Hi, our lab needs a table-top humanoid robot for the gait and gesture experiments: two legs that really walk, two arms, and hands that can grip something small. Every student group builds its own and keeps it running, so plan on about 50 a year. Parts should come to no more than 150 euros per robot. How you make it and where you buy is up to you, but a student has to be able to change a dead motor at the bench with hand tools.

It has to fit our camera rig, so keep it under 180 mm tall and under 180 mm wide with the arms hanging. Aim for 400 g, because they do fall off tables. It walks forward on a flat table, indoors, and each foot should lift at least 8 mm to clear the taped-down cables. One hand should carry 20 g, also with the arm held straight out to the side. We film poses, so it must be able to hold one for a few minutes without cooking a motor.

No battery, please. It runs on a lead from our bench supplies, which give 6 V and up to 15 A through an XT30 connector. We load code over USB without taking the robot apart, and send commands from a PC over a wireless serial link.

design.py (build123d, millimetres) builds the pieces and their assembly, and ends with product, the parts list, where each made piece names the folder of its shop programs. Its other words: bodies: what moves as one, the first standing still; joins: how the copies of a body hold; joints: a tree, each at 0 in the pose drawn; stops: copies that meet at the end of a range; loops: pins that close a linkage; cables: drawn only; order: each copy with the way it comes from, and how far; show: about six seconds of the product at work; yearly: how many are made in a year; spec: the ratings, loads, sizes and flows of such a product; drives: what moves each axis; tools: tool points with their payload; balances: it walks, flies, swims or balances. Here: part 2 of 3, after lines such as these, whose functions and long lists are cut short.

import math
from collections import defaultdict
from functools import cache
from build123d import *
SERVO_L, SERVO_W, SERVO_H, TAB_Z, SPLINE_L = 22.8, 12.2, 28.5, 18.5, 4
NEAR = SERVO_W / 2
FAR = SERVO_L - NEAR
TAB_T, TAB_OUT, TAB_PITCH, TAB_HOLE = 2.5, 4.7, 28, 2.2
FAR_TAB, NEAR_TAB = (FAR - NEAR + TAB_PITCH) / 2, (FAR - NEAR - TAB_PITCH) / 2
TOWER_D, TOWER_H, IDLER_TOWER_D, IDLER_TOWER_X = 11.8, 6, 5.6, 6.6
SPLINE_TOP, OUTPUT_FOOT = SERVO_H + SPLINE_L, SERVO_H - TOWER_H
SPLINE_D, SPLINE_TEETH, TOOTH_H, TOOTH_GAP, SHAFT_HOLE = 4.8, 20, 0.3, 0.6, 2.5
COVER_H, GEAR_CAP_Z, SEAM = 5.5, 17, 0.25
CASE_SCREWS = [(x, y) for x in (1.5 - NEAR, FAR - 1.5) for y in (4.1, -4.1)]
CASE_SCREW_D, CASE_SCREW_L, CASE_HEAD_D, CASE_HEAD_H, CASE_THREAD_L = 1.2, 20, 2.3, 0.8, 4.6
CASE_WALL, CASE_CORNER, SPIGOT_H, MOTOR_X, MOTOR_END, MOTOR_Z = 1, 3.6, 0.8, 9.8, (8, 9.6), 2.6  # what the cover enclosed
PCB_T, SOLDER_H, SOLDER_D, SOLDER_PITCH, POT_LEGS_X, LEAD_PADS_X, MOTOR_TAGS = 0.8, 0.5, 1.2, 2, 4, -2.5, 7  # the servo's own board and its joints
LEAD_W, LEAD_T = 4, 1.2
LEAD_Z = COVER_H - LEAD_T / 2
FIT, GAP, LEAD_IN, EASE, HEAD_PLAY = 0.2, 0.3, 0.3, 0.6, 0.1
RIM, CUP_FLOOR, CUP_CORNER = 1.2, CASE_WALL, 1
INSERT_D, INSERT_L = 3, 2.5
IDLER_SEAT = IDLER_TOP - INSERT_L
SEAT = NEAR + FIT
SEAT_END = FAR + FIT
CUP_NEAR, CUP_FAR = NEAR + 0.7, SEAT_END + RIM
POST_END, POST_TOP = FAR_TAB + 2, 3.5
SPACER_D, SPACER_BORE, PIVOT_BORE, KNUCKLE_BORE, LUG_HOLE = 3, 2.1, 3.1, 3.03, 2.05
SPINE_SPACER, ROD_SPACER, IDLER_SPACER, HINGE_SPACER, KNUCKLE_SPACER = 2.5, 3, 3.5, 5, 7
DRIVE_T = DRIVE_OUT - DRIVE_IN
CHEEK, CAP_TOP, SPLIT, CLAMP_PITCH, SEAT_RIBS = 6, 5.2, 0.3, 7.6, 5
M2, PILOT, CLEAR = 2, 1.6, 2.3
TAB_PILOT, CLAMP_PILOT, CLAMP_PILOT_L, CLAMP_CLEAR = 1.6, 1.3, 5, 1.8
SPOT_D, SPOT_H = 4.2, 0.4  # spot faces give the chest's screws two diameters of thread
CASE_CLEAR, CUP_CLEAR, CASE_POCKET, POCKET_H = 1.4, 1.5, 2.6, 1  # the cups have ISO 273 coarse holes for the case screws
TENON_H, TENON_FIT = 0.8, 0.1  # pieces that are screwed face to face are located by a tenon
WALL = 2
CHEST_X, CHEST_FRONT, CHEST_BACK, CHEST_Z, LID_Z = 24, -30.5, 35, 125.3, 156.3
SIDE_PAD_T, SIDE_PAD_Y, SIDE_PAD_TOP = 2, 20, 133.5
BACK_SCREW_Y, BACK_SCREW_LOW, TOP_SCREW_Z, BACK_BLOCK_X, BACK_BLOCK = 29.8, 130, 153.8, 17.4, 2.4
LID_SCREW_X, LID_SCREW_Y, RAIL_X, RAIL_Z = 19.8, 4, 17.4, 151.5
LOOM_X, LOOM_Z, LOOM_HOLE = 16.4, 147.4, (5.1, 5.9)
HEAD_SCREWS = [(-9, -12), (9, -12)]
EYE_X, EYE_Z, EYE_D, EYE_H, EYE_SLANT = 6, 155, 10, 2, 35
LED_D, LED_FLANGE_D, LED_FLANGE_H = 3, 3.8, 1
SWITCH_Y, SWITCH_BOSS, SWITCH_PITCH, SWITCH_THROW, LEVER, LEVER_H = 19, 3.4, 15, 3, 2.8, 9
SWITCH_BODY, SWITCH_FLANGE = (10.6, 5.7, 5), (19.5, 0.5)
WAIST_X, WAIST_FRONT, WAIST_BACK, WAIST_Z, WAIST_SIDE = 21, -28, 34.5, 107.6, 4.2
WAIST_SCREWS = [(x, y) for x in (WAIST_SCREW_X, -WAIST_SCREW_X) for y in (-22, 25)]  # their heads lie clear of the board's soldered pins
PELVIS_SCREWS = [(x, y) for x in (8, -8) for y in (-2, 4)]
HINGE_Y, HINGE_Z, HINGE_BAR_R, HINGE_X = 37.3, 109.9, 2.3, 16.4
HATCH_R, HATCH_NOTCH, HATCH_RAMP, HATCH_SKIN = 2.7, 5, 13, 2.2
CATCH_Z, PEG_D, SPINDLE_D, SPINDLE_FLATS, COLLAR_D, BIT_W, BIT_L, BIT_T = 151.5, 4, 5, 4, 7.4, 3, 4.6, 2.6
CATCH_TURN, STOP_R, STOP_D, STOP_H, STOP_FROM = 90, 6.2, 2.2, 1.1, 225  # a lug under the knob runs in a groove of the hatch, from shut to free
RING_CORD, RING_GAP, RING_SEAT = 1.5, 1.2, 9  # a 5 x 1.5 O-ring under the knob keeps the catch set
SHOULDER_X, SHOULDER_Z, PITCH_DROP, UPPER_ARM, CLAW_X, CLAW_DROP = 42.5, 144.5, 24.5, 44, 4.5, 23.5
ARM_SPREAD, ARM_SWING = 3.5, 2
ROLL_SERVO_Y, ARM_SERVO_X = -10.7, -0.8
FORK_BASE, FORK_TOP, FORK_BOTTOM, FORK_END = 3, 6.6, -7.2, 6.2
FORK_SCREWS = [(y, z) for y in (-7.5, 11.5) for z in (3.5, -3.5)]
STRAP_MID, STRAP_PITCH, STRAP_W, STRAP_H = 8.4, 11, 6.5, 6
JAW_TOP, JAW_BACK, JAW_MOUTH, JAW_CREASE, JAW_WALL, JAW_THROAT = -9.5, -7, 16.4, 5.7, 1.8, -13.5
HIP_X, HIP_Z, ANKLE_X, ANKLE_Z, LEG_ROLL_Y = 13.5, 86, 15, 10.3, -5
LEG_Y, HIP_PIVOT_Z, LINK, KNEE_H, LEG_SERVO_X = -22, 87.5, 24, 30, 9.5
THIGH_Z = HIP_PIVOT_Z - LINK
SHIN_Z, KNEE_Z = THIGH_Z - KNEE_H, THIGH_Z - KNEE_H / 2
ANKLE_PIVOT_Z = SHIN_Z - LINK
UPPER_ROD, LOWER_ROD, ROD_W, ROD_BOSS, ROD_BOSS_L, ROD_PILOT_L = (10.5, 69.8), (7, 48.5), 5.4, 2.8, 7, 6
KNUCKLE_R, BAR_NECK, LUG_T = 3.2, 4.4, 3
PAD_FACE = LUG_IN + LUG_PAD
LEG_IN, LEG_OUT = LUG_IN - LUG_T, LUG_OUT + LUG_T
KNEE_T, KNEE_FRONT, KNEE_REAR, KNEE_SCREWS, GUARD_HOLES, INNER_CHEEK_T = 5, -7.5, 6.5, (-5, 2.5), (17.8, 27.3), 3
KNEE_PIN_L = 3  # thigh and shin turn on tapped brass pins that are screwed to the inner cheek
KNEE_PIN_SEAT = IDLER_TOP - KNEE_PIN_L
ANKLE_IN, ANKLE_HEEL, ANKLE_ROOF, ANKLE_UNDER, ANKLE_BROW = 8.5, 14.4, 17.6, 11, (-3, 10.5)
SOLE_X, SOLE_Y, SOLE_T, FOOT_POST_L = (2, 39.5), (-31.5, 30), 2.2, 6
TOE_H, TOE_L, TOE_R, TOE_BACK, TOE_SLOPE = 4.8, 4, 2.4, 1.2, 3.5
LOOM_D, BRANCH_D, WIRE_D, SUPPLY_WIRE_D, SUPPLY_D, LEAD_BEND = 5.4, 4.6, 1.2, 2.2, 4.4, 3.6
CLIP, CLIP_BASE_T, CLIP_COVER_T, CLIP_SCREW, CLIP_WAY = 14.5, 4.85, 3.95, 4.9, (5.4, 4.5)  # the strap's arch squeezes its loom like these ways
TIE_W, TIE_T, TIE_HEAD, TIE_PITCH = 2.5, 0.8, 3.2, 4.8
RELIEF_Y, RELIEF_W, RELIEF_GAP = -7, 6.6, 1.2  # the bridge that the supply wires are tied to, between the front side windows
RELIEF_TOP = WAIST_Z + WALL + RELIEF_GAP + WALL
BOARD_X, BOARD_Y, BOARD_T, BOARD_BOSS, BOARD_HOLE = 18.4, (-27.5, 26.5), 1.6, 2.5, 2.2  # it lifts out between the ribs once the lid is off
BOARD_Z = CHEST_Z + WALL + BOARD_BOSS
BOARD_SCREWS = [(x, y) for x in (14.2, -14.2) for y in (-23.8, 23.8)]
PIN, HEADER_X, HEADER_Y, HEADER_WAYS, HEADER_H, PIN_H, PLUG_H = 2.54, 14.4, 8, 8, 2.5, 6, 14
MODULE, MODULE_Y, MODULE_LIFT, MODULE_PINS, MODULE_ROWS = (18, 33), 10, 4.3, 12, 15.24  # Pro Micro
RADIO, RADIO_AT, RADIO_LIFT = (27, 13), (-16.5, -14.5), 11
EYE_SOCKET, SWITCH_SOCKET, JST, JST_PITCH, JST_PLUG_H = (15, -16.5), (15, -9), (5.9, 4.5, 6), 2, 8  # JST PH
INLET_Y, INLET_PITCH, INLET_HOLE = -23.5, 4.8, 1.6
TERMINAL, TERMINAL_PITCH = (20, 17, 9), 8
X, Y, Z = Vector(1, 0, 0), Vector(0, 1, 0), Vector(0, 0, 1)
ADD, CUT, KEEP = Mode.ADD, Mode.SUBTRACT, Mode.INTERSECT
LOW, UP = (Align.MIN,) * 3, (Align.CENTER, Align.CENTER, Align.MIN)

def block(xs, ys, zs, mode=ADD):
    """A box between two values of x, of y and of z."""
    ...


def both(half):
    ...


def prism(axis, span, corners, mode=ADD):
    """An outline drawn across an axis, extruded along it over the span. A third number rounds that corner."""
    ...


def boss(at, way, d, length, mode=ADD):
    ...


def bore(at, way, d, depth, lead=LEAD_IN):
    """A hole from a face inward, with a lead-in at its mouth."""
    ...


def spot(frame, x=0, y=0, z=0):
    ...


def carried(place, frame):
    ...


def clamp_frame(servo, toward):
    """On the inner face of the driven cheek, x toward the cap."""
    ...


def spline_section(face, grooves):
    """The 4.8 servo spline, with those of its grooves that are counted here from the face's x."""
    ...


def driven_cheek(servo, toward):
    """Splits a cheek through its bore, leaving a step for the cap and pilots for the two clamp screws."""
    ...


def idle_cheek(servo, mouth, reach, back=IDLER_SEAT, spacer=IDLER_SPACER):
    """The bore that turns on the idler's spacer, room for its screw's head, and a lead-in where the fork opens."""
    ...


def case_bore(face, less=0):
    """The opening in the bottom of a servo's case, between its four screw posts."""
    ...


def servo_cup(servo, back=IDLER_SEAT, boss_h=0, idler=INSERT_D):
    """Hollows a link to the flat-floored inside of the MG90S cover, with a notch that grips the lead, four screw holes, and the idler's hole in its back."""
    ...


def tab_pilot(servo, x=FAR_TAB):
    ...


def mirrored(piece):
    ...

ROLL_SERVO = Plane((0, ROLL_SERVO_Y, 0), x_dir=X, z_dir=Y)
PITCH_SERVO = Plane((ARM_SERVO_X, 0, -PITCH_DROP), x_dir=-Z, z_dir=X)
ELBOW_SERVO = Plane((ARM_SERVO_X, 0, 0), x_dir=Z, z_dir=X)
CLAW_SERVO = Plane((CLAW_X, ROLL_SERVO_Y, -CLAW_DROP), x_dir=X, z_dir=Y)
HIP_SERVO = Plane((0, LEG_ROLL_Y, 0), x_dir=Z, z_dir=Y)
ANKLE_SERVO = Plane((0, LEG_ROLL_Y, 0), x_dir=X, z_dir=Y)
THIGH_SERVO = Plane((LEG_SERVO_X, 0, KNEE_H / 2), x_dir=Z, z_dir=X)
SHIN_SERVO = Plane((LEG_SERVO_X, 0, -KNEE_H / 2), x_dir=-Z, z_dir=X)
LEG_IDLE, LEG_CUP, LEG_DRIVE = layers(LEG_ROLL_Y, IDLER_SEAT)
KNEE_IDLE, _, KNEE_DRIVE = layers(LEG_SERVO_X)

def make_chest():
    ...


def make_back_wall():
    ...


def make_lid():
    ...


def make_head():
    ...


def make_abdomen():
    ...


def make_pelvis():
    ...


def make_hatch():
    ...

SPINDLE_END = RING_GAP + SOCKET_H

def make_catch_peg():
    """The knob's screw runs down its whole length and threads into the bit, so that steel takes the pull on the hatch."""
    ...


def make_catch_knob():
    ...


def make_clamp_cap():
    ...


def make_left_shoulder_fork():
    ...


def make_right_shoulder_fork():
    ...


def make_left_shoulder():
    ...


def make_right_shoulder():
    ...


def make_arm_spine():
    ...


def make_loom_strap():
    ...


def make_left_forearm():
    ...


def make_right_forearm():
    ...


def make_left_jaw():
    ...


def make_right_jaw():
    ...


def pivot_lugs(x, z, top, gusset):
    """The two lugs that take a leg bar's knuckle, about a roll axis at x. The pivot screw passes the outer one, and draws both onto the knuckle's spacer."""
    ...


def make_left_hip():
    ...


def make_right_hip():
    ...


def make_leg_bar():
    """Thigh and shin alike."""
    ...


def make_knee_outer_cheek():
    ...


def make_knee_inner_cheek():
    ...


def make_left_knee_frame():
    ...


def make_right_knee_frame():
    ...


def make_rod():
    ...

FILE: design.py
@cache
def make_left_ankle():
    inner, outer = ANKLE_IN - ANKLE_X, LEG_OUT - ANKLE_X
    rod_y, rod_z, pivot = LOWER_ROD[0], LOWER_ROD[1] - LINK - ANKLE_Z, ANKLE_PIVOT_Z - ANKLE_Z
    with BuildPart() as ankle:
        prism("x", (inner, outer), [(LEG_IDLE[0], ANKLE_BROW[1]), (ANKLE_BROW[0], ANKLE_ROOF), (rod_y + ROD_BOSS, ANKLE_ROOF), (LEG_DRIVE[1], ANKLE_HEEL, 1), (LEG_DRIVE[1], 0),
                                    (LEG_DRIVE[0], 0), (LEG_DRIVE[0], ANKLE_UNDER, 1), (LEG_IDLE[1], ANKLE_UNDER), (LEG_IDLE[1], 0), (LEG_IDLE[0], 0)])
        prism("y", LEG_DRIVE, [(inner, 0), (inner, -CHEEK, 2.5), (outer, -CHEEK), (outer, 0)])
        prism("y", LEG_IDLE, [(LEG_IN - ANKLE_X, ANKLE_BROW[1]), (LEG_IN - ANKLE_X, pivot - KNUCKLE_R), (outer, pivot - KNUCKLE_R), (outer, ANKLE_BROW[1])])
        pivot_lugs(ANKLE_X, pivot, pivot - KNUCKLE_R, ANKLE_BROW[1])
        bore((outer, rod_y, rod_z), -X, PILOT, ROD_PILOT_L, FIT)
        idle_cheek(ANKLE_SERVO, X, outer)
        driven_cheek(ANKLE_SERVO, X)
    return ankle.part


@cache
def make_right_ankle():
    return mirrored(make_left_ankle())


@cache
def make_left_foot():
    inner, outer = (x - ANKLE_X for x in SOLE_X)
    ground, tab, mid = -ANKLE_Z, LEG_ROLL_Y + TAB_Z, (inner + outer) / 2
    sole, toe = ground + SOLE_T, ground + TOE_H
    with BuildPart() as foot:
        prism("x", (inner, outer), [(SOLE_Y[0], ground), (SOLE_Y[0], toe, TOE_R), (SOLE_Y[0] + TOE_L - TOE_BACK, toe), (SOLE_Y[0] + TOE_L, sole), (SOLE_Y[1], sole), (SOLE_Y[1], ground)])
        for x in (inner, mid, outer):
            prism("y", (SOLE_Y[0], SOLE_Y[0] + TOE_L), [(x, sole), (x + TOE_SLOPE, toe), (x - TOE_SLOPE, toe)], CUT)
        prism("y", LEG_CUP, [(-CUP_NEAR, sole), (-CUP_NEAR, SEAT, CUP_CORNER), (CUP_FAR, SEAT), (CUP_FAR, sole)])
        block((-SEAT, SEAT_END), (LEG_ROLL_Y, tab), (sole, -SEAT))
        for post in ((SEAT_END, POST_END), (NEAR_TAB - 2, -SEAT)):
            block(post, (tab - FOOT_POST_L, tab), (sole, POST_TOP))
        servo_cup(ANKLE_SERVO)
        tab_pilot(ANKLE_SERVO)
        tab_pilot(ANKLE_SERVO, NEAR_TAB)
    return foot.part


@cache
def make_right_foot():
    return mirrored(make_left_foot())


# Loom clips: two halves whose crossed channels squeeze the sleeves
def clip_half(thickness, hole):
    with BuildPart() as half:
        block(both(CLIP / 2), both(CLIP / 2), (-thickness, 0))
        block(both(CLIP / 2), both(CLIP_WAY[0] / 2), (-CLIP_WAY[1] / 2, 0), CUT)
        block(both(CLIP_WAY[0] / 2), both(CLIP / 2), (-CLIP_WAY[1] / 2, 0), CUT)
        for corner in both(CLIP_SCREW):
            bore((corner, corner, 0), -Z, hole, thickness, FIT)
            bore((corner, -corner, 0), -Z, CLAMP_PILOT, thickness, 0)  # the two spare holes
    return half.part


@cache
def make_clip_base():
    return clip_half(CLIP_BASE_T, PILOT)


@cache
def make_clip_cover():
    return clip_half(CLIP_COVER_T, CLEAR)


@cache
def make_servo_board():
    with BuildPart() as board:
        prism("z", (0, BOARD_T), [(x, y, 1) for x, y in ((-BOARD_X, BOARD_Y[0]), (BOARD_X, BOARD_Y[0]), (BOARD_X, BOARD_Y[1]), (-BOARD_X, BOARD_Y[1]))])
        for x, y in BOARD_SCREWS:
            boss((x, y, 0), Z, BOARD_HOLE, BOARD_T, CUT)
        for x in (-INLET_PITCH, 0, INLET_PITCH):
            boss((x, INLET_Y, 0), Z, INLET_HOLE, BOARD_T, CUT)
    return board.part


# Bought parts
@cache
def make_servo():
    """Without its bottom cover: the case's spigot, the motor's end, the board with its soldered joints and the lead stand out below."""
    joints = [(x, k * SOLDER_PITCH) for x in (POT_LEGS_X, LEAD_PADS_X) for k in (-1, 0, 1)] + [(MOTOR_X, y) for y in both(MOTOR_TAGS / 2)]
    lowest = MOTOR_Z - PCB_T - SOLDER_H
    with BuildPart() as case:
        prism("z", (COVER_H, OUTPUT_FOOT), [(x, y, 0.6) for x, y in ((-NEAR, -NEAR), (FAR, -NEAR), (FAR, NEAR), (-NEAR, NEAR))])
        with BuildSketch(Plane.XY.offset(GEAR_CAP_Z - SEAM)), Locations((SERVO_L / 2 - NEAR, 0)):
            Rectangle(SERVO_L, SERVO_W)
            Rectangle(SERVO_L - 2 * SEAM, SERVO_W - 2 * SEAM, mode=CUT)
        extrude(amount=SEAM, mode=CUT)
        prism("z", (TAB_Z, TAB_Z + TAB_T), [(x, y, 1) for x, y in ((-NEAR - TAB_OUT, -NEAR), (FAR + TAB_OUT, -NEAR), (FAR + TAB_OUT, NEAR), (-NEAR - TAB_OUT, NEAR))])
        boss((0, 0, OUTPUT_FOOT), Z, TOWER_D, TOWER_H)
        chamfer(case.faces().sort_by(Axis.Z)[-1].edges(), LEAD_IN)
        boss((IDLER_TOWER_X, 0, OUTPUT_FOOT), Z, IDLER_TOWER_D, TOWER_H - 0.5)
        extrude(case_bore(Plane.XY.offset(COVER_H), TENON_FIT), -SPIGOT_H)
        with BuildSketch(Plane.XY.offset(MOTOR_Z)), Locations((MOTOR_X, 0)):
            Circle(MOTOR_END[1] / 2)
            Rectangle(*MOTOR_END, mode=KEEP)
        extrude(amount=COVER_H - MOTOR_Z)
        extrude(case_bore(Plane.XY.offset(MOTOR_Z), GAP), -PCB_T)
        for x, y in joints:
            boss((x, y, lowest), Z, SOLDER_D, COVER_H - lowest)
        block((-NEAR, WALL - NEAR), both(LEAD_W / 2), (COVER_H - LEAD_T, COVER_H))
        for x, end in ((FAR_TAB, FAR + TAB_OUT), (NEAR_TAB, -NEAR - TAB_OUT)):
            boss((x, 0, TAB_Z), Z, TAB_HOLE, TAB_T, CUT)
            block((x, end), both(0.5), (TAB_Z, TAB_Z + TAB_T), CUT)
        boss((0, 0, OUTPUT_FOOT), Z, SPLINE_D + 0.05, TOWER_H, CUT)
        for x, y in CASE_SCREWS:
            boss((x, y, COVER_H), Z, CASE_CLEAR, GEAR_CAP_Z - COVER_H, CUT)
            boss((x, y, GEAR_CAP_Z), Z, CASE_SCREW_D, CASE_THREAD_L, CUT)
    return case.part


@cache
def make_servo_output():
    with BuildPart() as output:
        boss((0, 0, OUTPUT_FOOT), Z, SPLINE_D, TOWER_H)
        extrude(spline_section(Plane.XY.offset(SERVO_H), range(SPLINE_TEETH)), SPLINE_L)
        bore((0, 0, SPLINE_TOP), -Z, SHAFT_HOLE, SPLINE_L, FIT)
    return output.part


@cache
def make_spacer(length, hole=SPACER_BORE):
    with BuildPart() as spacer:
        boss((0, 0, 0), Z, SPACER_D, length)
        chamfer(spacer.edges().filter_by(GeomType.CIRCLE), HEAD_PLAY)
        boss((0, 0, 0), Z, hole, length, CUT)
    return spacer.part


@cache
def make_insert():
    """Knurled brass heat-set insert, at the size of its hole."""
    with BuildPart() as insert:
        boss((0, 0, 0), -Z, INSERT_D, INSERT_L)
        boss((0, 0, 0), -Z, M2, INSERT_L, CUT)
    return insert.part


@cache
def make_screw(d, length, head_d, head_h, crown, key=0, point=0):
    """A screw with its head rounded by crown, and a hexagon socket of that key or else a cross recess."""
    tip = point or 0.12 * d
    with BuildPart() as screw:
        with BuildSketch(Plane.XZ) as half:
            Polygon((0, -length), (0.1 * d if point else d / 2 - tip, -length), (d / 2, tip - length), (d / 2, 0), (head_d / 2, 0), (head_d / 2, head_h), (0, head_h), align=None)
            fillet(half.vertices().sort_by_distance((head_d / 2, head_h, 0))[0], crown)
        revolve(axis=Axis.Z)
        with BuildSketch(Plane.XY.offset(head_h)):
            if key:
                RegularPolygon(key / 2, 6, major_radius=False)
            else:
                for turn in (0, 90):
                    Rectangle(0.5 * head_d, 0.12 * head_d, rotation=turn)
        extrude(amount=-0.55 * head_h, mode=CUT)
    return screw.part


def make_cap_screw(length):
    return make_screw(M2, length, 3.8, 2, 0.2, key=1.5)


@cache
def make_friction_ring():
    with BuildPart() as ring:
        Torus((SPINDLE_D + RING_CORD) / 2, RING_CORD / 2)
    return ring.part


@cache
def make_eye():
    with BuildPart() as led:
        boss((0, 0, 0), Z, LED_FLANGE_D, LED_FLANGE_H)
        boss((0, 0, 0), Z, LED_D, 5.2)
        fillet(led.faces().sort_by(Axis.Z)[-1].edges(), 1.4)
        for x in both(PIN / 2):
            boss((x, 0, 0), -Z, 0.5, 4)
    return led.part


@cache
def make_switch():
    length, width, height = SWITCH_BODY
    with BuildPart() as switch:
        block(both(SWITCH_FLANGE[0] / 2), both(width / 2), (-SWITCH_FLANGE[1], 0))
        block(both(length / 2), both(width / 2), (-height, 0))
        block(both((LEVER + SWITCH_THROW) / 2), both(LEVER / 2 + 0.05), (-height / 2, 0), CUT)
        for x in both(SWITCH_PITCH / 2):
            boss((x, 0, 0), -Z, CLEAR, SWITCH_FLANGE[1], CUT)
        for x in (-SWITCH_THROW, 0, SWITCH_THROW):
            block((x - 0.2, x + 0.2), both(0.8), (-height - 2.5, -height))
    return switch.part


@cache
def make_switch_lever():
    with BuildPart() as lever:
        block(both(LEVER / 2), both(LEVER / 2), (-SWITCH_BODY[2] / 2, LEVER_H))
    return lever.part


@cache
def make_controller():
    """Pro Micro module on its two pin strips, with its chip and micro USB B socket."""
    top, end = MODULE_LIFT + BOARD_T, MODULE[1] / 2
    with BuildPart() as module:
        block(both(MODULE[0] / 2), both(end), (MODULE_LIFT, top))
        for x in both(MODULE_ROWS / 2):
            block((x - PIN / 2, x + PIN / 2), (-end, MODULE_PINS * PIN - end), (0, MODULE_LIFT))
        prism("z", (top, top + 1), [(5, -3), (0, 2), (-5, -3), (0, -8)])
        block(both(2.5), (-14, -11), (top, top + 1))
        for wall, ys, mode in ((0, (end - 4.5, end + 1), ADD), (0.3, (end - 3.5, end + 1), CUT)):
            half = [(2.8 - wall, top + wall), (3.75 - wall, top + 1.1), (3.75 - wall, top + 2.6 - wall)]
            prism("y", ys, half + [(-x, z) for x, z in reversed(half)], mode)
    return module.part


@cache
def make_radio():
    """Bluetooth serial module on a four-way pin strip and socket."""
    with BuildPart() as radio:
        block(both(PIN / 2), both(2 * PIN), (0, RADIO_LIFT))
        block((-PIN / 2, RADIO[0] - PIN / 2), both(RADIO[1] / 2), (RADIO_LIFT, RADIO_LIFT + 1))
        for x in (4, 12):
            block((x, x + 6), both(3), (RADIO_LIFT + 1, RADIO_LIFT + 2))
    return radio.part


@cache
def make_servo_header():
    """Eight rows of three 0.64 square pins at 2.54."""
    with BuildPart() as header:
        block(both(1.5 * PIN), both(HEADER_WAYS * PIN / 2), (0, HEADER_H))
        with Locations((0, 0, HEADER_H)), GridLocations(PIN, PIN, 3, HEADER_WAYS):
            Box(0.64, 0.64, PIN_H, align=UP)
    return header.part

@cache
def make_servo_plug():
    """JR servo plug, keyed by its two chamfers. Each core runs down its own way to the contact on the pin."""
    x, y = 1.5 * PIN, PIN / 2 - 0.03
    with BuildPart() as plug:
        prism("z", (0, PLUG_H), [(-x, -y), (x, -y), (x, y - 0.6), (x - 0.6, y), (-x + 0.6, y), (-x, y - 0.6)])
        with GridLocations(PIN, PIN, 3, 1):
            Box(0.6, 0.6, PIN_H, align=UP, mode=CUT)
        with Locations((0, 0, PIN_H)), GridLocations(PIN, PIN, 3, 1):
            Cylinder((WIRE_D + FIT) / 2, PLUG_H - PIN_H, align=UP, mode=CUT)
    return plug.part


@cache
def make_lid_socket():
    with BuildPart() as socket:
        block(both(JST[0] / 2), both(JST[1] / 2), (0, JST[2]))
        block(both(JST[0] / 2 - 0.5), both(JST[1] / 2 - 0.5), (WALL, JST[2]), CUT)
        block(both(0.5), (0, JST[1] / 2), (WALL, JST[2]), CUT)
    return socket.part


@cache
def make_lid_plug():
    with BuildPart() as plug:
        block(both(JST[0] / 2 - 0.48), both(JST[1] / 2 - 0.48), (WALL, JST_PLUG_H))
        block(both(0.4), (0, JST[1] / 2), (WALL, JST_PLUG_H))
    return plug.part


@cache
def make_terminal_block():
    length, width, height = TERMINAL
    with BuildPart() as terminal:
        block(both(length / 2), both(width / 2), both(height / 2))
        fillet(terminal.edges().filter_by(Axis.X), 1.5)
        for y in both(TERMINAL_PITCH / 2):
            for s in (1, -1):
                boss((s * length / 5, y, height / 2), Z, 6.4, 6)
                boss((s * length / 5, y, height / 2 + 2), Z, 4.4, 4, CUT)
                boss((s * length / 2, y, 0), -s * X, 5.4, 3, CUT)
    return terminal.part


@cache
def make_cable_tie(length, height, corner):
    """Drawn tight round a bundle of this section."""
    with BuildPart() as tie:
        with BuildSketch():
            RectangleRounded(length + 2 * TIE_T, height + 2 * TIE_T, corner + TIE_T)
            with Locations((0, (height + TIE_HEAD) / 2)):
                Rectangle(TIE_HEAD, TIE_HEAD)
            RectangleRounded(length, height, corner, mode=CUT)
        extrude(amount=TIE_W / 2, both=True)
    return tie.part


@cache
def make_supply_plug():
    """XT30 plug."""
    with BuildPart() as plug:
        prism("x", (0, 16), [(-5.1, 0), (5.1, 0, 2), (5.1, 5.2, 2), (-5.1, 5.2)])
        for y in both(2.5):
            boss((16, y, 2.6), -X, 2, 6, CUT)
    return plug.part


# Every copy, with its place and its body, and the steps that put it there. The robot's left is +x.
PLACES, BODIES, JOINS, JOINTS, STOPS, LOOPS, DRIVES, TOOLS = defaultdict(list), defaultdict(list), [], [], [], [], [], []
SIDES = {"left": 1, "right": -1}
BODIES["torso"] = []
RATED, STALL, SPEED = 0.07, 0.21, 750  # the servo at 6 V: N m for good, N m stalled, degrees a second


def numbers(vector):
    return [round(v, 4) + 0.0 for v in Vector(vector)]


def flip(vector, s):
    x, y, z = Vector(vector)
    return Vector(s * x, y, z)


def sided(frame, s, handed=False):
    """A frame of the left side, on side s: for a piece that is symmetric about its own xz plane, or, if handed, mirrored about yz."""
    return Plane(flip(frame.origin, s), x_dir=flip(frame.x_dir, s) * (s if handed else 1), z_dir=flip(frame.z_dir, s))


def put(piece, frame, body):
    PLACES[piece].append(frame.location)
    BODIES[body].append(f"{piece}-{len(PLACES[piece])}")
    return BODIES[body][-1]


def step(copies, way=None, travel=30):
    return {"put": copies if isinstance(copies, list) else [copies]} | ({"from": numbers(way), "travel": travel} if way else {})


def screws(piece, body, seats, out, travel=14):
    """Screws whose heads bear at these seats and point the way out."""
    return step([put(piece, Plane(at, z_dir=out), body) for at in seats], out, travel)


def tied(piece, frame):
    return {"put": [put(piece, frame, "torso")], "in_place": "tied"}


def hinge(name, on, moves, at, axis, **more):
    JOINTS.append({"name": name, "type": "hinge", "on": on, "moves": moves, "at": numbers(at), "axis": numbers(axis), **more})


def pivot(screw, length, body, seat, out):
    """A spacer of this length on its seat, and the screw that is tightened onto it."""
    return [step(put(f"Spacer {length}", Plane(seat, z_dir=out), body), out, 14), screws(screw, body, [Vector(seat) + out * length], out)]


class ServoJoint:
    """A servo in its holder, and the fork that its shaft drives; the fork's cap lies toward one side."""

    def __init__(self, name, frame, holder, fork, toward):
        self.name, self.frame, self.holder, self.fork, self.toward = name, frame, holder, fork, toward
        self.case, self.output = put("Servo", frame, holder), put("Servo output", Plane(frame.origin, x_dir=toward, z_dir=frame.z_dir), fork)
        DRIVES.append({"joint": name, "by": [self.case, self.output], "rated": RATED, "peak": STALL, "speed": SPEED})

    def insert(self, link):
        """Melted into the link from outside, flush, before the servo goes in."""
        out = -self.frame.z_dir
        insert = put("Idler insert", Plane(spot(self.frame, z=IDLER_SEAT), z_dir=out), self.holder)
        JOINS.append([insert, link, "press"])
        return step(insert, out, 10)

    def seat(self, tabs=(FAR_TAB,)):
        frame, out = self.frame, self.frame.z_dir
        steps = [step([self.case, self.output], out), screws("Case screw", self.holder, [spot(frame, x, y, POCKET_H) for x, y in CASE_SCREWS], -out, 24)]
        if tabs:
            steps.append(screws("Tab screw", self.holder, [spot(frame, x, 0, TAB_Z + TAB_T) for x in tabs], out))
        return steps

    def clamp(self, cheek):
        """A servo tester first sets the shaft to the joint's angle from the middle of its range. The ribs then clock it within 9 degrees, which the controller stores as a trim."""
        clamp = clamp_frame(self.frame, self.toward)
        cap = put("Clamp cap", clamp, self.fork)
        JOINS.extend([[cap, self.output, "clamp"], [cheek, self.output, "clamp"]])
        return [step(cap, self.toward, 12), screws("Clamp screw", self.fork, [spot(clamp, CAP_TOP, y, DRIVE_T / 2) for y in both(CLAMP_PITCH / 2)], self.toward)]

    def idler(self, spacer=IDLER_SPACER):
        return pivot(f"Idler screw M2x{spacer + INSERT_L:g}", spacer, self.holder, spot(self.frame, z=IDLER_SEAT), -self.frame.z_dir)

    def turns(self, on, moves, axis, limits, **more):
        hinge(self.name, on, moves, self.frame.origin, axis, range=list(limits), **more)


SHOULDER = Pos(SHOULDER_X, 0, SHOULDER_Z) * Rot(0, -ARM_SPREAD, 0)
ELBOW = SHOULDER * Pos(0, 0, -PITCH_DROP) * Rot(-ARM_SWING, 0, 0) * Pos(0, 0, -UPPER_ARM)
ARM_TOP = ELBOW * Pos(0, 0, UPPER_ARM + PITCH_DROP)
CLAW = ELBOW * Pos(CLAW_X, 0, -CLAW_DROP)
HIP, KNEE, ANKLE = Pos(HIP_X, 0, HIP_Z), Pos(0, LEG_Y, KNEE_Z), Pos(ANKLE_X, 0, ANKLE_Z)
SERVOS = {}


def build_arm(side, s):
    shoulder, upper, forearm, jaw = (f"{side} {link}" for link in ("shoulder", "upper arm", "forearm", "jaw"))
    own = lambda place: sided(Plane(place), s, handed=True)
    out, rear = flip(Plane(ELBOW).x_dir, s), own(ELBOW).y_dir
    roll, pitch, elbow, claw = (ServoJoint(f"{side} {name}", sided(frame, s), *links) for name, frame, *links in (
        ("shoulder roll", carried(SHOULDER, ROLL_SERVO), shoulder, "torso", Z), ("shoulder pitch", carried(ARM_TOP, PITCH_SERVO), upper, shoulder, Y),
        ("elbow", carried(ELBOW, ELBOW_SERVO), upper, forearm, rear), ("claw", carried(ELBOW, CLAW_SERVO), forearm, jaw, out)))
    SERVOS.update({joint.name: joint for joint in (roll, pitch, elbow, claw)})
    fork = put(f"{side.title()} shoulder fork", own(Pos(SHOULDER_X, 0, SHOULDER_Z)), "torso")
    shoulder_piece = put(f"{side.title()} shoulder", own(SHOULDER), shoulder)
    spine_at = Plane((pitch.frame.origin + elbow.frame.origin) / 2, x_dir=rear.cross(out), z_dir=out)
    strap_at = Plane(spot(spine_at, 0, SEAT, STRAP_MID), x_dir=out, z_dir=rear)
    spine = put("Arm spine", spine_at, upper)
    forearm_piece, jaw_piece = put(f"{side.title()} forearm", own(ELBOW), forearm), put(f"{side.title()} jaw", own(CLAW), jaw)
    groups = [
        {"group": f"{side} hand", "steps": [step(forearm_piece), claw.insert(forearm_piece), *claw.seat(), step(jaw_piece, -out), *claw.clamp(jaw_piece), *claw.idler()]},
        {"group": upper, "steps": [step(spine), pitch.insert(spine), elbow.insert(spine), *pitch.seat(), *elbow.seat()]}]
    # No plug passes the strap's arch, so the strap goes on last, over the sleeved leads of elbow and claw
    steps = [step(shoulder_piece), roll.insert(shoulder_piece), *roll.seat(), step(f"@{upper}", Y), *pitch.clamp(shoulder_piece), *pitch.idler(SPINE_SPACER),
             step(f"@{side} hand", -rear), *elbow.clamp(forearm_piece), *elbow.idler(SPINE_SPACER),
             step(put("Loom strap", strap_at, upper), rear), screws("Screw M2x10", upper, [spot(strap_at, x, 0, STRAP_H) for x in both(STRAP_PITCH / 2)], rear)]
    roll.turns("torso", shoulder, -s * Y, (-10 - ARM_SPREAD, 90 - ARM_SPREAD))
    # A hanging arm meets the knee's outer cheek after 16 degrees of pitch, 43 of elbow or 17 of claw. Spread 5 degrees more, it clears the upright leg in all three ranges, so the controller spreads it first, and ahead of the leg.
    pitch.turns(shoulder, upper, -s * out, (-80 - ARM_SWING, 80 - ARM_SWING))
    elbow.turns(upper, forearm, -s * out, (-20, 90))
    claw.turns(forearm, jaw, s * rear, (-2.3, 60))
    TOOLS.append({"on": jaw_piece, "at": numbers(flip(spot(Plane(CLAW), JAW_MOUTH, 0, -35), s)), "payload_kg": 0.02})
    mount = [step(fork, s * X), screws("Screw M2x8", "torso", [(s * (CHEST_X + FORK_BASE), y, SHOULDER_Z + z) for y, z in FORK_SCREWS], s * X)]
    hang = [*groups, {"group": f"{side} arm", "steps": steps}, {"put": [f"@{side} arm"], "path": [[0, 0, 4], [s * 50, 0, 0]]}, *roll.clamp(fork), *roll.idler()]
    return mount, hang


def build_leg(side, s, pelvis):
    hip, thigh, knee, shin, ankle, foot, upper_rod, lower_rod = (f"{side} {link}" for link in ("hip", "thigh", "knee", "shin", "ankle", "foot", "upper rod", "lower rod"))
    own, out = lambda place: sided(Plane(place), s, handed=True), s * X
    roll, top, bottom, tilt = (ServoJoint(f"{side} {name}", sided(frame, s), *links) for name, frame, *links in (
        ("hip roll", carried(HIP, HIP_SERVO), "torso", hip, out), ("thigh pitch", carried(KNEE, THIGH_SERVO), thigh, knee, -Y),
        ("shin pitch", carried(KNEE, SHIN_SERVO), shin, knee, -Y), ("ankle roll", carried(ANKLE, ANKLE_SERVO), foot, ankle, out)))
    SERVOS.update({joint.name: joint for joint in (roll, top, bottom, tilt)})
    hip_piece, ankle_piece = put(f"{side.title()} hip", own(HIP), hip), put(f"{side.title()} ankle", own(ANKLE), ankle)
    foot_piece = put(f"{side.title()} foot", own(ANKLE), foot)
    cheeks, cheek_x = Plane(KNEE.position, x_dir=out, z_dir=s * Z), s * (KNEE_IDLE[1] - INNER_CHEEK_T)
    outer_cheek = put("Knee outer cheek", cheeks, knee)
    upper_pins = [Vector(s * LEG_IN, UPPER_ROD[0], UPPER_ROD[1] - drop) for drop in (0, LINK)]
    lower_pins = [Vector(s * LEG_OUT, LOWER_ROD[0], LOWER_ROD[1] - drop) for drop in (0, LINK)]

    def bar(joint, knuckle_z, block_body):
        spacer = put(f"Spacer {KNUCKLE_SPACER}", Plane((s * PAD_FACE, LEG_Y, knuckle_z), z_dir=out), block_body)
        return {"group": joint.holder, "steps": [step(put("Leg bar", joint.frame, joint.holder)), step(spacer, out, 14), *joint.seat(tabs=())]}

    # Whatever is screwed from between the legs is built aside first. The hip's idler screw then goes in from the front, before the thigh hides it.
    frame = [step(put("Knee inner cheek", cheeks, knee)),
             step([put("Knee pin", Plane(spot(joint.frame, z=KNEE_PIN_SEAT), z_dir=out), knee) for joint in (top, bottom)], out, 10),
             screws("Knee pin screw", knee, [(cheek_x, LEG_Y, z) for z in (THIGH_Z, SHIN_Z)], -out),
             step(put(f"{side.title()} knee frame", own(KNEE), knee), out), screws("Screw M2x6", knee, [(cheek_x + s * SPOT_H, LEG_Y + y, KNEE_Z) for y in KNEE_SCREWS], -out),
             step(put("Rod", Plane(upper_pins[0] - out * GAP, x_dir=-Z, z_dir=-out), upper_rod), -out), *pivot("Black screw M2x8", ROD_SPACER, knee, upper_pins[1], -out),
             step(hip_piece, Z), *pivot("Black screw M2x8", ROD_SPACER, hip, upper_pins[0], -out)]
    steps = [{"group": f"{side} leg frame", "steps": frame}, {"put": [f"@{side} leg frame"], "path": [[-s * (SPLINE_D / 2 - HEAD_PLAY), 0, 0], [0, 0, -30]]}, *roll.clamp(hip_piece), *roll.idler(),
             bar(top, HIP_PIVOT_Z, hip), step(f"@{thigh}", out, 40) | {"turn": {"at": numbers(top.frame.origin), "axis": [1, 0, 0], "angle": 18}},
             screws("Black screw M2x14", hip, [(s * LEG_OUT, LEG_Y, HIP_PIVOT_Z)], out, 30), bar(bottom, ANKLE_PIVOT_Z, ankle), step(f"@{shin}", out, 40),
             step(outer_cheek, out), screws("Screw M2x8", knee, [(s * KNEE_DRIVE[1], LEG_Y + y, KNEE_Z) for y in KNEE_SCREWS], out), *top.clamp(outer_cheek), *bottom.clamp(outer_cheek),
             {"group": foot, "steps": [step(foot_piece), tilt.insert(foot_piece), *tilt.seat((FAR_TAB, NEAR_TAB)), step(ankle_piece, -out), *tilt.clamp(ankle_piece), *tilt.idler()]},
             step(f"@{foot}", -Z), screws("Black screw M2x14", ankle, [(s * LEG_OUT, LEG_Y, ANKLE_PIVOT_Z)], out, 30),
             step(put("Rod", Plane(lower_pins[0] + out * GAP, x_dir=-Z, z_dir=out), lower_rod), Y),
             *pivot("Screw M2x8", ROD_SPACER, knee, lower_pins[0], out), *pivot("Screw M2x8", ROD_SPACER, ankle, lower_pins[1], out)]
    # Positive angles spread the leg, bring the knee forward, draw the foot back and keep the sole level.
    # Backward, thigh and shin meet their blocks past 20 degrees. Leaning onto a bent leg brings the toe ridge up to the shin servo's spare tab,
    # so the controller limits the ankle's lean to 22 degrees with the shin at 20, to 15 at 35 and to 10 at 50.
    roll.turns("torso", hip, -s * Y, (-15, 40))
    hinge(f"{side} hip pivot", hip, thigh, (s * HIP_X, LEG_Y, HIP_PIVOT_Z), -X)
    top.turns(thigh, knee, X, (-15, 50))
    bottom.turns(knee, shin, X, (-15, 50))
    hinge(f"{side} ankle pivot", shin, ankle, (s * HIP_X, LEG_Y, ANKLE_PIVOT_Z), -X)
    tilt.turns(ankle, foot, s * Y, (-25, 25))
    for rod, pins, above, below in ((upper_rod, upper_pins, hip, knee), (lower_rod, lower_pins, knee, ankle)):
        hinge(f"{rod} pivot", above, rod, pins[0], X)
        LOOPS.append({"between": [rod, below], "at": numbers(pins[1]), "axis": [1, 0, 0]})
    return [roll.insert(pelvis), *roll.seat()], steps


def build_electrics():
    top = BOARD_Z + BOARD_T
    board = put("Servo board", Plane((0, 0, BOARD_Z)), "torso")
    parts = [put("Controller", Plane((0, MODULE_Y, top)), "torso"), put("Radio", Plane((*RADIO_AT, top)), "torso"),
             *[put("Servo header", Plane((s * HEADER_X, HEADER_Y, top)), "torso") for s in SIDES.values()]]
    sockets, plugs = ([put(piece, Plane((*at, top)), "torso") for at in (EYE_SOCKET, SWITCH_SOCKET)] for piece in ("Lid socket", "Lid plug"))
    JOINS.extend([part, board, "solder"] for part in parts + sockets)  # of the radio only the socket is soldered
    JOINS.extend([plug, socket, "press"] for plug, socket in zip(plugs, sockets))
    for s, header in zip(SIDES.values(), parts[2:]):
        for row in range(HEADER_WAYS):
            plugs.append(put("Servo plug", Plane((s * HEADER_X, plug_y(row), top + HEADER_H)), "torso"))
            JOINS.append([plugs[-1], header, "press"])
    fitting = [{"group": "board", "steps": [step(board), step(parts + sockets, Z)]}, step("@board", Z, 35), screws("Screw M2x6", "torso", [(x, y, top) for x, y in BOARD_SCREWS], Z, 30)]
    return fitting, [step(plugs[2::2], Z), step(plugs[3::2], Z)], step(plugs[:2], Z)


def plug_y(row):
    return HEADER_Y + (row - (HEADER_WAYS - 1) / 2) * PIN


SWITCH_AT = Plane((0, SWITCH_Y, LID_Z - SWITCH_BOSS))
EYE_AT = Plane((EYE_X, CHEST_FRONT, EYE_Z), x_dir=X, z_dir=-Y)


def build_lid(plugging):
    lid, head, eye = put("Lid", Plane.XY, "torso"), put("Head", Plane.XY, "torso"), put("Eye", EYE_AT, "torso")
    switch, lever = put("Switch", SWITCH_AT, "torso"), put("Switch lever", Plane(spot(SWITCH_AT, SWITCH_THROW / 2)), "switch lever")
    JOINS.append([eye, head, "glue"])  # a drop behind its flange
    JOINTS.append({"name": "switch", "type": "slide", "on": "torso", "moves": "switch lever", "at": numbers(SWITCH_AT.origin), "axis": [-1, 0, 0], "range": [0, SWITCH_THROW], "holds_by": [lever, switch]})
    steps = [step(head), step(eye, Y, 10), step(lid, Y, 40), screws("Screw M2x6", "torso", [(x, y, LID_Z) for x, y in HEAD_SCREWS], -Z),
             step([switch, lever], -Z), screws("Screw M2x5", "torso", [spot(SWITCH_AT, x, 0, -SWITCH_FLANGE[1]) for x in both(SWITCH_PITCH / 2)], -Z)]
    # The finished lid is held over the chest while its two leads are plugged in
    return [{"group": "lid", "steps": steps}, plugging, step("@lid", Z), screws("Black screw M2x6", "torso", [(x, CHEST_FRONT + SPOT_H, TOP_SCREW_Z) for x in both(LID_SCREW_X)], -Y),
            *[screws("Black screw M2x6", "torso", [(s * (CHEST_X - SPOT_H), LID_SCREW_Y, TOP_SCREW_Z)], s * X) for s in SIDES.values()]]


def build_hatch():
    catch_at = Plane((0, HINGE_Y + HATCH_R, CATCH_Z), x_dir=-X, z_dir=Y)
    hatch, ring = put("Hatch", Plane((0, HINGE_Y, HINGE_Z)), "hatch"), put("Friction ring", catch_at.offset(RING_GAP / 2), "catch")
    peg, knob = put("Catch peg", catch_at, "catch"), put("Catch knob", catch_at, "catch")
    hinge("hatch", "torso", "hatch", (0, HINGE_Y, HINGE_Z), -X, range=[0, 182], after={"catch": CATCH_TURN}, holds_by=[peg, "Lid-1"])
    hinge("catch", "hatch", "catch", catch_at.origin, Y, range=[0, CATCH_TURN], holds_by=[ring, hatch])
    STOPS.extend({"joint": "catch", "at": end, "between": [knob, hatch]} for end in (0, CATCH_TURN))
    hinges = [move for s in SIDES.values() for move in pivot("Screw M2x10", HINGE_SPACER, "torso", (s * HINGE_X, HINGE_Y, HINGE_Z), s * X)]
    return peg, [step(hatch, Y), *hinges,
                 step(ring, Y), step(knob, Y), screws("Screw M2x14", "catch", [spot(catch_at, z=SPINDLE_END + RIM)], Y, 20)]


def clip_frame(at, lean):
    return Plane(at, x_dir=Vector(1, 0, 0).rotate(Axis.Y, lean), z_dir=Y)


CLIPS = {"left arm": clip_frame((61, 28, 132), 0), "right arm": clip_frame((-61, 28, 132), 0),
         "left leg": clip_frame((41.5, 27, 84.5), 18), "right leg": clip_frame((-42.6, 27, 97.5), 0), "hips": clip_frame((0, 24, 99), 0)}


def carrier(clip):
    """The link that a clip's loom takes it along with."""
    return clip.replace("arm", "shoulder") if "arm" in clip else "torso"


def build_clips():
    steps = []
    for name, frame in CLIPS.items():
        body, cover = f"{name} clip", Plane(frame.origin, x_dir=frame.y_dir, z_dir=-Y)
        hinge(body, carrier(name), body, frame.origin, frame.y_dir if "leg" in name else frame.x_dir, slack=True)
        steps += [step(put("Clip base", frame, body), Y), step(put("Clip cover", cover, body), Y),
                  screws("Screw M2x8", body, [spot(frame, c, c, CLIP_COVER_T) for c in both(CLIP_SCREW)], Y)]
    return steps


TIE_AT = Plane((28, 42, 140), x_dir=(-1, 0, -1), z_dir=(1, -0.3, -1))
RELIEF_AT = Plane((0, RELIEF_Y, RELIEF_TOP + (SUPPLY_WIRE_D - WALL) / 2), x_dir=X, z_dir=-Y)
TERMINAL_AT = Plane(Pos(24, 77, 86) * Rot(0, 0, 80) * Rot(0, 25, 0) * Rot(180, 0, 0))
SUPPLY_PLUG_AT = Plane((62, 100, 0))


def build_robot():
    pelvis = put("Pelvis", Plane.XY, "torso")
    (left_hip, left_leg), (right_hip, right_leg) = (build_leg(side, s, pelvis) for side, s in SIDES.items())
    (left_fork, left_arm), (right_fork, right_arm) = (build_arm(side, s) for side, s in SIDES.items())
    board, plugs, lid_plugs = build_electrics()
    back = [step(put("Back wall", Plane.XY, "torso"), Y)]
    for s in SIDES.values():
        back += [screws("Screw M2x6", "torso", [(s * (CHEST_X - SPOT_H), BACK_SCREW_Y, TOP_SCREW_Z)], s * X), screws("Screw M2x8", "torso", [(s * (CHEST_X + SIDE_PAD_T - SPOT_H), BACK_SCREW_Y, BACK_SCREW_LOW)], s * X)]
    lid = build_lid(lid_plugs)
    peg, hatch = build_hatch()
    hinge("terminal block", "torso", "terminal block", TERMINAL_AT.origin, TERMINAL_AT.x_dir, slack=True)
    lid[0]["steps"].append({"put": [peg], "from": [0, 1, 0], "travel": 20, "turn": {"at": [0, CHEST_BACK, CATCH_Z], "axis": [0, 1, 0], "angle": CATCH_TURN}})
    return [step(pelvis), *left_hip, *right_hip, *left_leg, *right_leg,
            step(put("Abdomen", Plane.XY, "torso"), Z), screws("Screw M2x6", "torso", [(x, y, WAIST_Z + WALL) for x, y in PELVIS_SCREWS], Z),
            step(put("Chest", Plane.XY, "torso"), Z), screws("Screw M2x8", "torso", [(x, y, CHEST_Z + WALL) for x, y in WAIST_SCREWS], Z),
            *board, tied("Supply tie", RELIEF_AT), *left_fork, *right_fork, *back, *left_arm, *right_arm, *plugs, *lid, *hatch, *build_clips(),
            *[tied("Loom tie", sided(TIE_AT, s, handed=True)) for s in SIDES.values()],
            step(put("Terminal block", TERMINAL_AT, "terminal block"), Y), step(put("Supply plug", SUPPLY_PLUG_AT, "torso"), Z)]


ORDER = build_robot()

# Rails. 6 V, 15 A from a bench supply, whose own limit guards the feed: 15 A plug, black cable of 2 x 1.5 mm2, 15 A terminal block,
#     two red wires and a black one of 18 AWG silicone (16 A each), the board's inlet.
#   Servo rail, 6 V: behind a 3 milliohm P-channel MOSFET that the lid's slide switch turns on, so that switch cuts every drive.
#     A servo takes 0.75 A stalled, so the 16 take 12 A at most, and about 3 A walking. Each limb's four have a resettable 3 A fuse,
#     which a pinched lead trips. Each servo has its own driver and potentiometer, a 3 A plug, and a three-core lead of 250 mm.
#   Logic, 5.7 V, 0.07 A: from the servo rail through a 0.5 A fuse and a diode, with 330 uF of its own that the servos can't drain.
#     The PCA9685, the radio and the controller, which lights the eye, each run from a 3.3 V regulator on it, so they bear a sag of the rail to 4 V.
# PCA9685 outputs 0 to 7 go to the right header and 8 to 15 to the left one. The front four plugs of a header are the leg's
#   (hip by the branch sleeve, thigh, shin, ankle), the rear four the arm's (roll, pitch, elbow, claw). There are no brakes or outside sensors.
CABLES = []
SLEEVE, CORES = "#161616 rubber", ("#5a2a14 plastic", "#c8321e plastic", "#e8821e plastic")


def cable(d, finish, way):
    CABLES.append({"d": d, "finish": finish, "through": [[body, numbers(at), numbers(Vector(to).normalized())] for body, at, to in way]})


def along(body, frame, *points):
    """Points and headings (x, y, z, dx, dy, dz) of a frame, on a body."""
    return [(body, spot(frame, *p[:3]), spot(frame, *p[3:]) - frame.origin) for p in points]


def on_side(s, way):
    return [(body, flip(at, s), flip(to, s)) for body, at, to in way]


def backward(way):
    return [(body, at, -Vector(to)) for body, at, to in reversed(way)]


def servo_lead(name, free, sleeved, to_plug):
    """A servo's three cores: side by side where they run free, bunched in the sleeve, and spread to the pitch of their plug."""
    servo = SERVOS[name]
    way = along(servo.holder, servo.frame, (-NEAR, 0, LEAD_Z, -1, 0, 0)) + free
    pitches = [WIRE_D] * len(way) + [WIRE_D / 2] * len(sleeved)
    way += sleeved
    headings, across = [Vector(to).normalized() for _, _, to in way], servo.frame.y_dir
    offsets = [across * WIRE_D]
    for before, after, pitch in zip(headings, headings[1:], pitches[1:]):
        across -= (before + after) * (across.dot(after) / (1 + before.dot(after)))
        offsets.append(across * pitch)
    inward = X * math.copysign(1, -to_plug[-1][1].X)
    offsets += [inward * WIRE_D, inward * PIN, inward * PIN]
    for k, finish in zip((-1, 0, 1), CORES):
        cable(WIRE_D, finish, [(body, Vector(at) + offset * k, to) for (body, at, to), offset in zip(way + to_plug, offsets)])


def through_clip(name, way):
    return [(f"{name} clip", CLIPS[name].origin + way * reach, way) for reach in both(CLIP / 2)]


def turn_in_clip(name, way_in, way_out):
    """Into one of a clip's channels and out by the other."""
    middle = CLIPS[name].origin
    return [(carrier(name), middle + way * reach, way) for way, reach in ((way_in, -CLIP / 2), (way_in, -LEAD_BEND), (way_out, LEAD_BEND), (way_out, CLIP / 2))]


def wire_side(side, s):
    world, shoulder, arm, elbow = Plane.XY, Plane(SHOULDER), Plane(ARM_TOP), Plane(ELBOW)
    left = lambda body, frame, *points: on_side(s, along(body if body == "torso" else f"{side} {body}", frame, *points))
    high, low, mouth = LOOM_Z + LOOM_D / 2, LOOM_Z - LOOM_D / 2, BACK_SCREW_Y - BACK_BLOCK
    loom_x, loom_y, strap = ARM_SERVO_X + STRAP_MID, SEAT + CLIP_WAY[1] / 2, -PITCH_DROP - UPPER_ARM / 2
    leg_clip = CLIPS[f"{side} leg"]
    outward, up = leg_clip.x_dir * s, -leg_clip.y_dir
    # The sleeves, from the chest outward
    arm_root = left("torso", world, (LOOM_X - 1.8, mouth, high, 0, 1, 0), (LOOM_X, CHEST_BACK, high, 0.3, 1, 0)) + left("torso", TIE_AT, (-TIE_PITCH / 2, 0, 0, 0, 0, 1)) + left("torso", world, (41, 34, 133.5, 1, -0.7, -0.2))
    arm_loom = (arm_root + through_clip(f"{side} arm", s * X) + left("shoulder", shoulder, (27.5, 21.5, -18, -0.2, -1, -0.8))
                + left("upper arm", arm, (19, 14, -32, -1, -0.3, -0.8), (loom_x, loom_y, strap + STRAP_W / 2, 0, 0, -1), (loom_x, loom_y, strap - STRAP_W / 2, 0, 0, -1), (loom_x, loom_y + 1.5, -64, 0, 0.1, -1),
                       (loom_x, loom_y + 3.5, -76, 0, 0.2, -1)))
    leg_root = left("torso", world, (LOOM_X - 1.8, mouth, low, 0, 1, 0), (LOOM_X, CHEST_BACK, low, 0.3, 1, 0)) + left("torso", TIE_AT, (TIE_PITCH / 2, 0, 0, 0, 0, 1)) + left("torso", world, (35, 35, 122, 0.35, -0.4, -1))
    leg_loom = leg_root + through_clip(f"{side} leg", -up) + left("hip", world, (36, 23, 64, -0.5, -0.35, -1)) + left("knee", world, (20, 13, 57, -0.8, -0.6, 0))
    sag = left("torso", world, (22, 26, 96, 1, 0.1, -0.6)) if side == "left" else []
    hip_turn, leg_turn = turn_in_clip("hips", Z, s * X), turn_in_clip(f"{side} leg", outward, up)
    cable(LOOM_D, SLEEVE, arm_loom)
    cable(LOOM_D, SLEEVE, leg_loom)
    cable(BRANCH_D, SLEEVE, [("hips clip", CLIPS["hips"].origin, s * X), hip_turn[-1], *sag, leg_turn[0], ("torso", leg_clip.origin, outward)])
    # The leads, from each servo into its sleeve, in the order of their plugs
    from_shoulder = turn_in_clip(f"{side} arm", Z, -s * X) + backward(arm_root)
    leads = {
        "hip roll": (left("torso", world, (9, 0.2, 75.3, -1, 0, 0), (2.6, 8.8, 78, 0, 1, 0.5), (1, 20, 85, -0.1, 0.8, 1)), hip_turn + sag + leg_turn + backward(leg_root)),
        "thigh pitch": (left("knee", world, (14.4, -17, 52.9, 0, 1, 0), (15, 4, 56, 0, 1, 0.2)), backward(leg_loom)),
        "shin pitch": (left("knee", world, (16.8, -19.5, KNEE_Z, 0.2, 0.4, 1), (18.5, -11, 54, 0, 1, 0.1), (16.5, 5, 57, 0, 1, 0)), backward(leg_loom)),
        "ankle roll": (left("foot", world, (3.8, -0.1, 14.4, 0, 0, 1), (9, -0.1, 18.6, 1, 0, 0)) + left("ankle", world, (20, 0, 18.9, 1, 0, 0.1), (28, 4, 30, 0.1, 0.4, 1))
                       + left("knee", world, (28.5, 16, 54, 0.3, 0.5, 1)), backward(leg_loom[:-1])),
        "shoulder roll": (left("shoulder", shoulder, (-11, -5.6, -4.5, 0, 0.1, -1), (-9, 6, -17, 0.3, 1, -0.6)) + left("shoulder", world, (51, 23, 117, 1, 0.5, -0.1)), from_shoulder),
        "shoulder pitch": (left("upper arm", arm, (4.4, 5, -12.9, 0.1, 1, 0), (7.5, 13, -18, 0.2, 0.7, -1)) + left("shoulder", world, (56, 22, 119, 1, 0.9, 0)), from_shoulder),
        "elbow": (left("upper arm", arm, (5, 5.5, -79.6, 0.2, 1, -0.1)), backward(arm_loom)),
        # The claw's lead hangs in a loop of 66 mm from its servo to the sleeve; the bent elbow takes up 55.
        "claw": (left("forearm", elbow, (-8.5, -0.2, -23.5, -0.2, 1, 0), (-9, 13.8, -21, 0.1, 1, 0.3), (-3, 24.8, -16, 1, 0.6, 0.1), (7, 24.8, -15, 1, -0.7, 0)) + left("upper arm", elbow, (9.5, 16, -13, -0.3, -1, 0.7)), backward(arm_loom)),
    }
    plug_top = BOARD_Z + BOARD_T + HEADER_H + PLUG_H
    for row, (joint, (free, sleeved)) in enumerate(leads.items()):
        y = plug_y(row)
        servo_lead(f"{side} {joint}", free, sleeved, left("torso", world, (HEADER_X - 0.5, y + 4.5, plug_top + 7 - 0.45 * row, 0, -1, 0), (HEADER_X, y, plug_top, 0, 0, -1), (HEADER_X, y, plug_top - PLUG_H + PIN_H, 0, 0, -1)))

def wire_torso():
    world, top = Plane.XY, BOARD_Z + BOARD_T + JST_PLUG_H
    torso = lambda *points: along("torso", world, *points)
    # The leads of eye and switch are about 75 mm long and lie in a loop above the board, so that the lid lifts 50 mm before they are unplugged
    for k, finish in ((1, "black plastic"), (-1, "red plastic")):
        (x, y), high, low = EYE_SOCKET, 151 + k / 2, 146.5 + k / 2
        loop = torso((0, -21, high, -1, 0, -0.2), (-9, -21, high, -1, 0.2, 0), (-14, -13, high, 0, 1, 0), (-8, -5, high, 1, 0, 0), (4, -7, high, 1, -0.5, 0), (12, -15, high - 2, 1, -0.6, -0.8))
        cable(1, finish, along("torso", EYE_AT, (k * PIN / 2, 0, -4, 0, 0, -1)) + loop + torso((x + k * JST_PITCH / 2, y, top, 0, 0, -1)))
        (x, y), pin = SWITCH_SOCKET, (k + 1) * SWITCH_THROW / 2
        loop = torso((pin, SWITCH_Y - 5, 141.5, 0, -1, 0), (-4, 1, low, -0.7, -1, 0.1), (-13, -11, low, -0.2, -1, 0), (-7, -19, low, 1, 0, 0), (3, -13, low, 1, 0.8, 0), (11, -9, low, 1, 0, -0.3))
        cable(1, finish, along("torso", SWITCH_AT, (pin, 0, -SWITCH_BODY[2] - 2.5, 0, 0, -1)) + loop + torso((x + k * JST_PITCH / 2, y, top, 0, 0, -1)))
    # The supply wires leave by the bay's rear left window, so that the hatch swings clear of them
    for k, finish, pole, shift in ((-1, "black plastic", -1, 0), (0, "red plastic", 1, -1.1), (1, "red plastic", 1, 1.1)):
        x, y, lane = k * INLET_PITCH, pole * TERMINAL_PITCH / 2 + shift, k * SUPPLY_WIRE_D
        cable(SUPPLY_WIRE_D, finish, torso((x, INLET_Y, BOARD_Z, 0, 0, -1), (x, INLET_Y + 0.5, CHEST_Z - 1, 0, 0.2, -1), (lane, RELIEF_Y, RELIEF_TOP + SUPPLY_WIRE_D / 2, 0, 1, 0),
                                           (6 + 0.6 * lane, 5 - 0.5 * lane, 116 - 0.7 * lane, 1, 1, 0), (18.5, 15.3, 117 - lane, 1, 0.8, 0), (23.6, 26, 117 - lane, 0, 1, 0),
                                           (23.6, HINGE_Y, 116.5 - lane, 0, 1, -0.15), (25 + 0.7 * lane, 54, 104 - 0.7 * lane, 0, 0.8, -1))
              + along("terminal block", TERMINAL_AT, (-TERMINAL[0] / 2 - 1, y, 0, 1, 0, 0), (-TERMINAL[0] / 2 + 3, y, 0, 1, 0, 0)))
    fork = along("terminal block", TERMINAL_AT, (TERMINAL[0] / 2 + 9, 0, 0, 1, 0, 0))
    for y in both(TERMINAL_PITCH / 2):
        cable(SUPPLY_WIRE_D, "black rubber", along("terminal block", TERMINAL_AT, (TERMINAL[0] / 2 - 3, y, 0, 1, 0, 0), (TERMINAL[0] / 2, y, 0, 1, 0, 0), (TERMINAL[0] / 2 + 10, y / 4, 0, 1, 0, 0)))
    cable(SUPPLY_D, "black rubber", fork + torso((34, 106, 42, 0.3, 0, -1)) + along("torso", SUPPLY_PLUG_AT, (0, 0, 2.6, 1, 0, 0)))


for name, sign in SIDES.items():
    wire_side(name, sign)
wire_torso()


def copies(piece, shape):
    return [place * shape for place in PLACES[piece]]


if __name__ == "__main__":
    assembly = Compound(children=[
        *copies("Chest", make_chest()),  # Chest
        *copies("Back wall", make_back_wall()),  # Back wall
        *copies("Lid", make_lid()),  # Lid
        *copies("Head", make_head()),  # Head
        *copies("Abdomen", make_abdomen()),  # Abdomen
        *copies("Pelvis", make_pelvis()),  # Pelvis
        *copies("Hatch", make_hatch()),  # Hatch
        *copies("Catch peg", make_catch_peg()),  # Catch peg
        *copies("Catch knob", make_catch_knob()),  # Catch knob
        *copies("Clamp cap", make_clamp_cap()),  # Clamp cap
        *copies("Left shoulder fork", make_left_shoulder_fork()),  # Left shoulder fork
        *copies("Right shoulder fork", make_right_shoulder_fork()),  # Right shoulder fork
        *copies("Left shoulder", make_left_shoulder()),  # Left shoulder
        *copies("Right shoulder", make_right_shoulder()),  # Right shoulder
        *copies("Arm spine", make_arm_spine()),  # Arm spine
        *copies("Loom strap", make_loom_strap()),  # Loom strap
        *copies("Left forearm", make_left_forearm()),  # Left forearm
        *copies("Right forearm", make_right_forearm()),  # Right forearm
        *copies("Left jaw", make_left_jaw()),  # Left jaw
        *copies("Right jaw", make_right_jaw()),  # Right jaw
        *copies("Left hip", make_left_hip()),  # Left hip
        *copies("Right hip", make_right_hip()),  # Right hip
        *copies("Leg bar", make_leg_bar()),  # Leg bar
        *copies("Knee outer cheek", make_knee_outer_cheek()),  # Knee outer cheek
        *copies("Knee inner cheek", make_knee_inner_cheek()),  # Knee inner cheek
        *copies("Left knee frame", make_left_knee_frame()),  # Left knee frame
        *copies("Right knee frame", make_right_knee_frame()),  # Right knee frame
        *copies("Rod", make_rod()),  # Rod
        *copies("Left ankle", make_left_ankle()),  # Left ankle
        *copies("Right ankle", make_right_ankle()),  # Right ankle
        *copies("Left foot", make_left_foot()),  # Left foot
        *copies("Right foot", make_right_foot()),  # Right foot
        *copies("Clip base", make_clip_base()),  # Clip base
        *copies("Clip cover", make_clip_cover()),  # Clip cover
        *copies("Servo board", make_servo_board()),  # Servo board
        *copies("Servo", make_servo()),  # Servo
        *copies("Servo output", make_servo_output()),  # Servo output
        *copies("Controller", make_controller()),  # Controller
        *copies("Radio", make_radio()),  # Radio
        *copies("Servo header", make_servo_header()),  # Servo header
        *copies("Servo plug", make_servo_plug()),  # Servo plug
        *copies("Lid socket", make_lid_socket()),  # Lid socket
        *copies("Lid plug", make_lid_plug()),  # Lid plug
        *copies("Switch", make_switch()),  # Switch
        *copies("Switch lever", make_switch_lever()),  # Switch lever
        *copies("Eye", make_eye()),  # Eye
        *copies("Terminal block", make_terminal_block()),  # Terminal block
        *copies("Loom tie", make_cable_tie(TIE_PITCH + LOOM_D, LOOM_D, 2.6)),  # Loom tie
        *copies("Supply tie", make_cable_tie(RELIEF_W + 2 * FIT, WALL + SUPPLY_WIRE_D, FIT)),  # Supply tie
        *copies("Supply plug", make_supply_plug()),  # Supply plug
        *copies("Friction ring", make_friction_ring()),  # Friction ring
        *copies("Idler insert", make_insert()),  # Idler insert
        *copies("Spacer 2.5", make_spacer(SPINE_SPACER)),  # Spacer 2.5
        *copies("Spacer 3", make_spacer(ROD_SPACER)),  # Spacer 3
        *copies("Spacer 3.5", make_spacer(IDLER_SPACER)),  # Spacer 3.5
        *copies("Spacer 5", make_spacer(HINGE_SPACER)),  # Spacer 5
        *copies("Spacer 7", make_spacer(KNUCKLE_SPACER)),  # Spacer 7
        *copies("Knee pin", make_spacer(KNEE_PIN_L, M2)),  # Knee pin
        *copies("Knee pin screw", make_cap_screw(4)),  # Knee pin screw
        *copies("Idler screw M2x5", make_cap_screw(5)),  # Idler screw M2x5
        *copies("Idler screw M2x6", make_cap_screw(6)),  # Idler screw M2x6
        *copies("Clamp screw", make_screw(1.6, 10, 3, 1.3, 0.6, point=1.3)),  # Clamp screw
        *copies("Tab screw", make_screw(M2, 8, 3.8, 1.6, 0.7, point=1.6)),  # Tab screw
        *copies("Case screw", make_screw(CASE_SCREW_D, CASE_SCREW_L, CASE_HEAD_D, CASE_HEAD_H, 0.3)),  # Case screw
        *copies("Screw M2x5", make_cap_screw(5)),  # Screw M2x5
        *copies("Screw M2x6", make_cap_screw(6)),  # Screw M2x6
        *copies("Screw M2x8", make_cap_screw(8)),  # Screw M2x8
        *copies("Screw M2x10", make_cap_screw(10)),  # Screw M2x10
        *copies("Screw M2x14", make_cap_screw(14)),  # Screw M2x14
        *copies("Black screw M2x6", make_cap_screw(6)),  # Black screw M2x6
        *copies("Black screw M2x8", make_cap_screw(8)),  # Black screw M2x8
        *copies("Black screw M2x14", make_cap_screw(14)),  # Black screw M2x14
    ])

PRINTS = ["Chest", "Back wall", "Lid", "Head", "Abdomen", "Pelvis", "Hatch", "Catch peg", "Catch knob", "Clamp cap", "Arm spine", "Loom strap", "Leg bar", "Knee outer cheek", "Knee inner cheek", "Rod", "Clip base", "Clip cover",
          *[f"{side} {piece}" for side in ("Left", "Right") for piece in ("shoulder fork", "shoulder", "forearm", "jaw", "hip", "knee frame", "ankle", "foot")]]
SERVO = "TowerPro MG90S metal-gear micro servo 4.8-6 V, 0.21 N m, 0.75 A stalled"
SWITCH = "slide switch SS12F15, 9 mm lever, 50 V 0.5 A"


def thread(male, d, pitch, start, end, x=0, y=0):
    return {"male": male, "d": d, "pitch": pitch, "from": [x, y, start], "to": [x, y, end]}


def cap_screw(length, finish):
    """An ordinary cap screw that forms its own thread in a 1.6 pilot."""
    return {"bought": f"socket cap screw M2x{length}, driven into plastic", "material": "steel", "finish": finish, "threads": [thread(True, M2, -0.4, 0, -length)]}
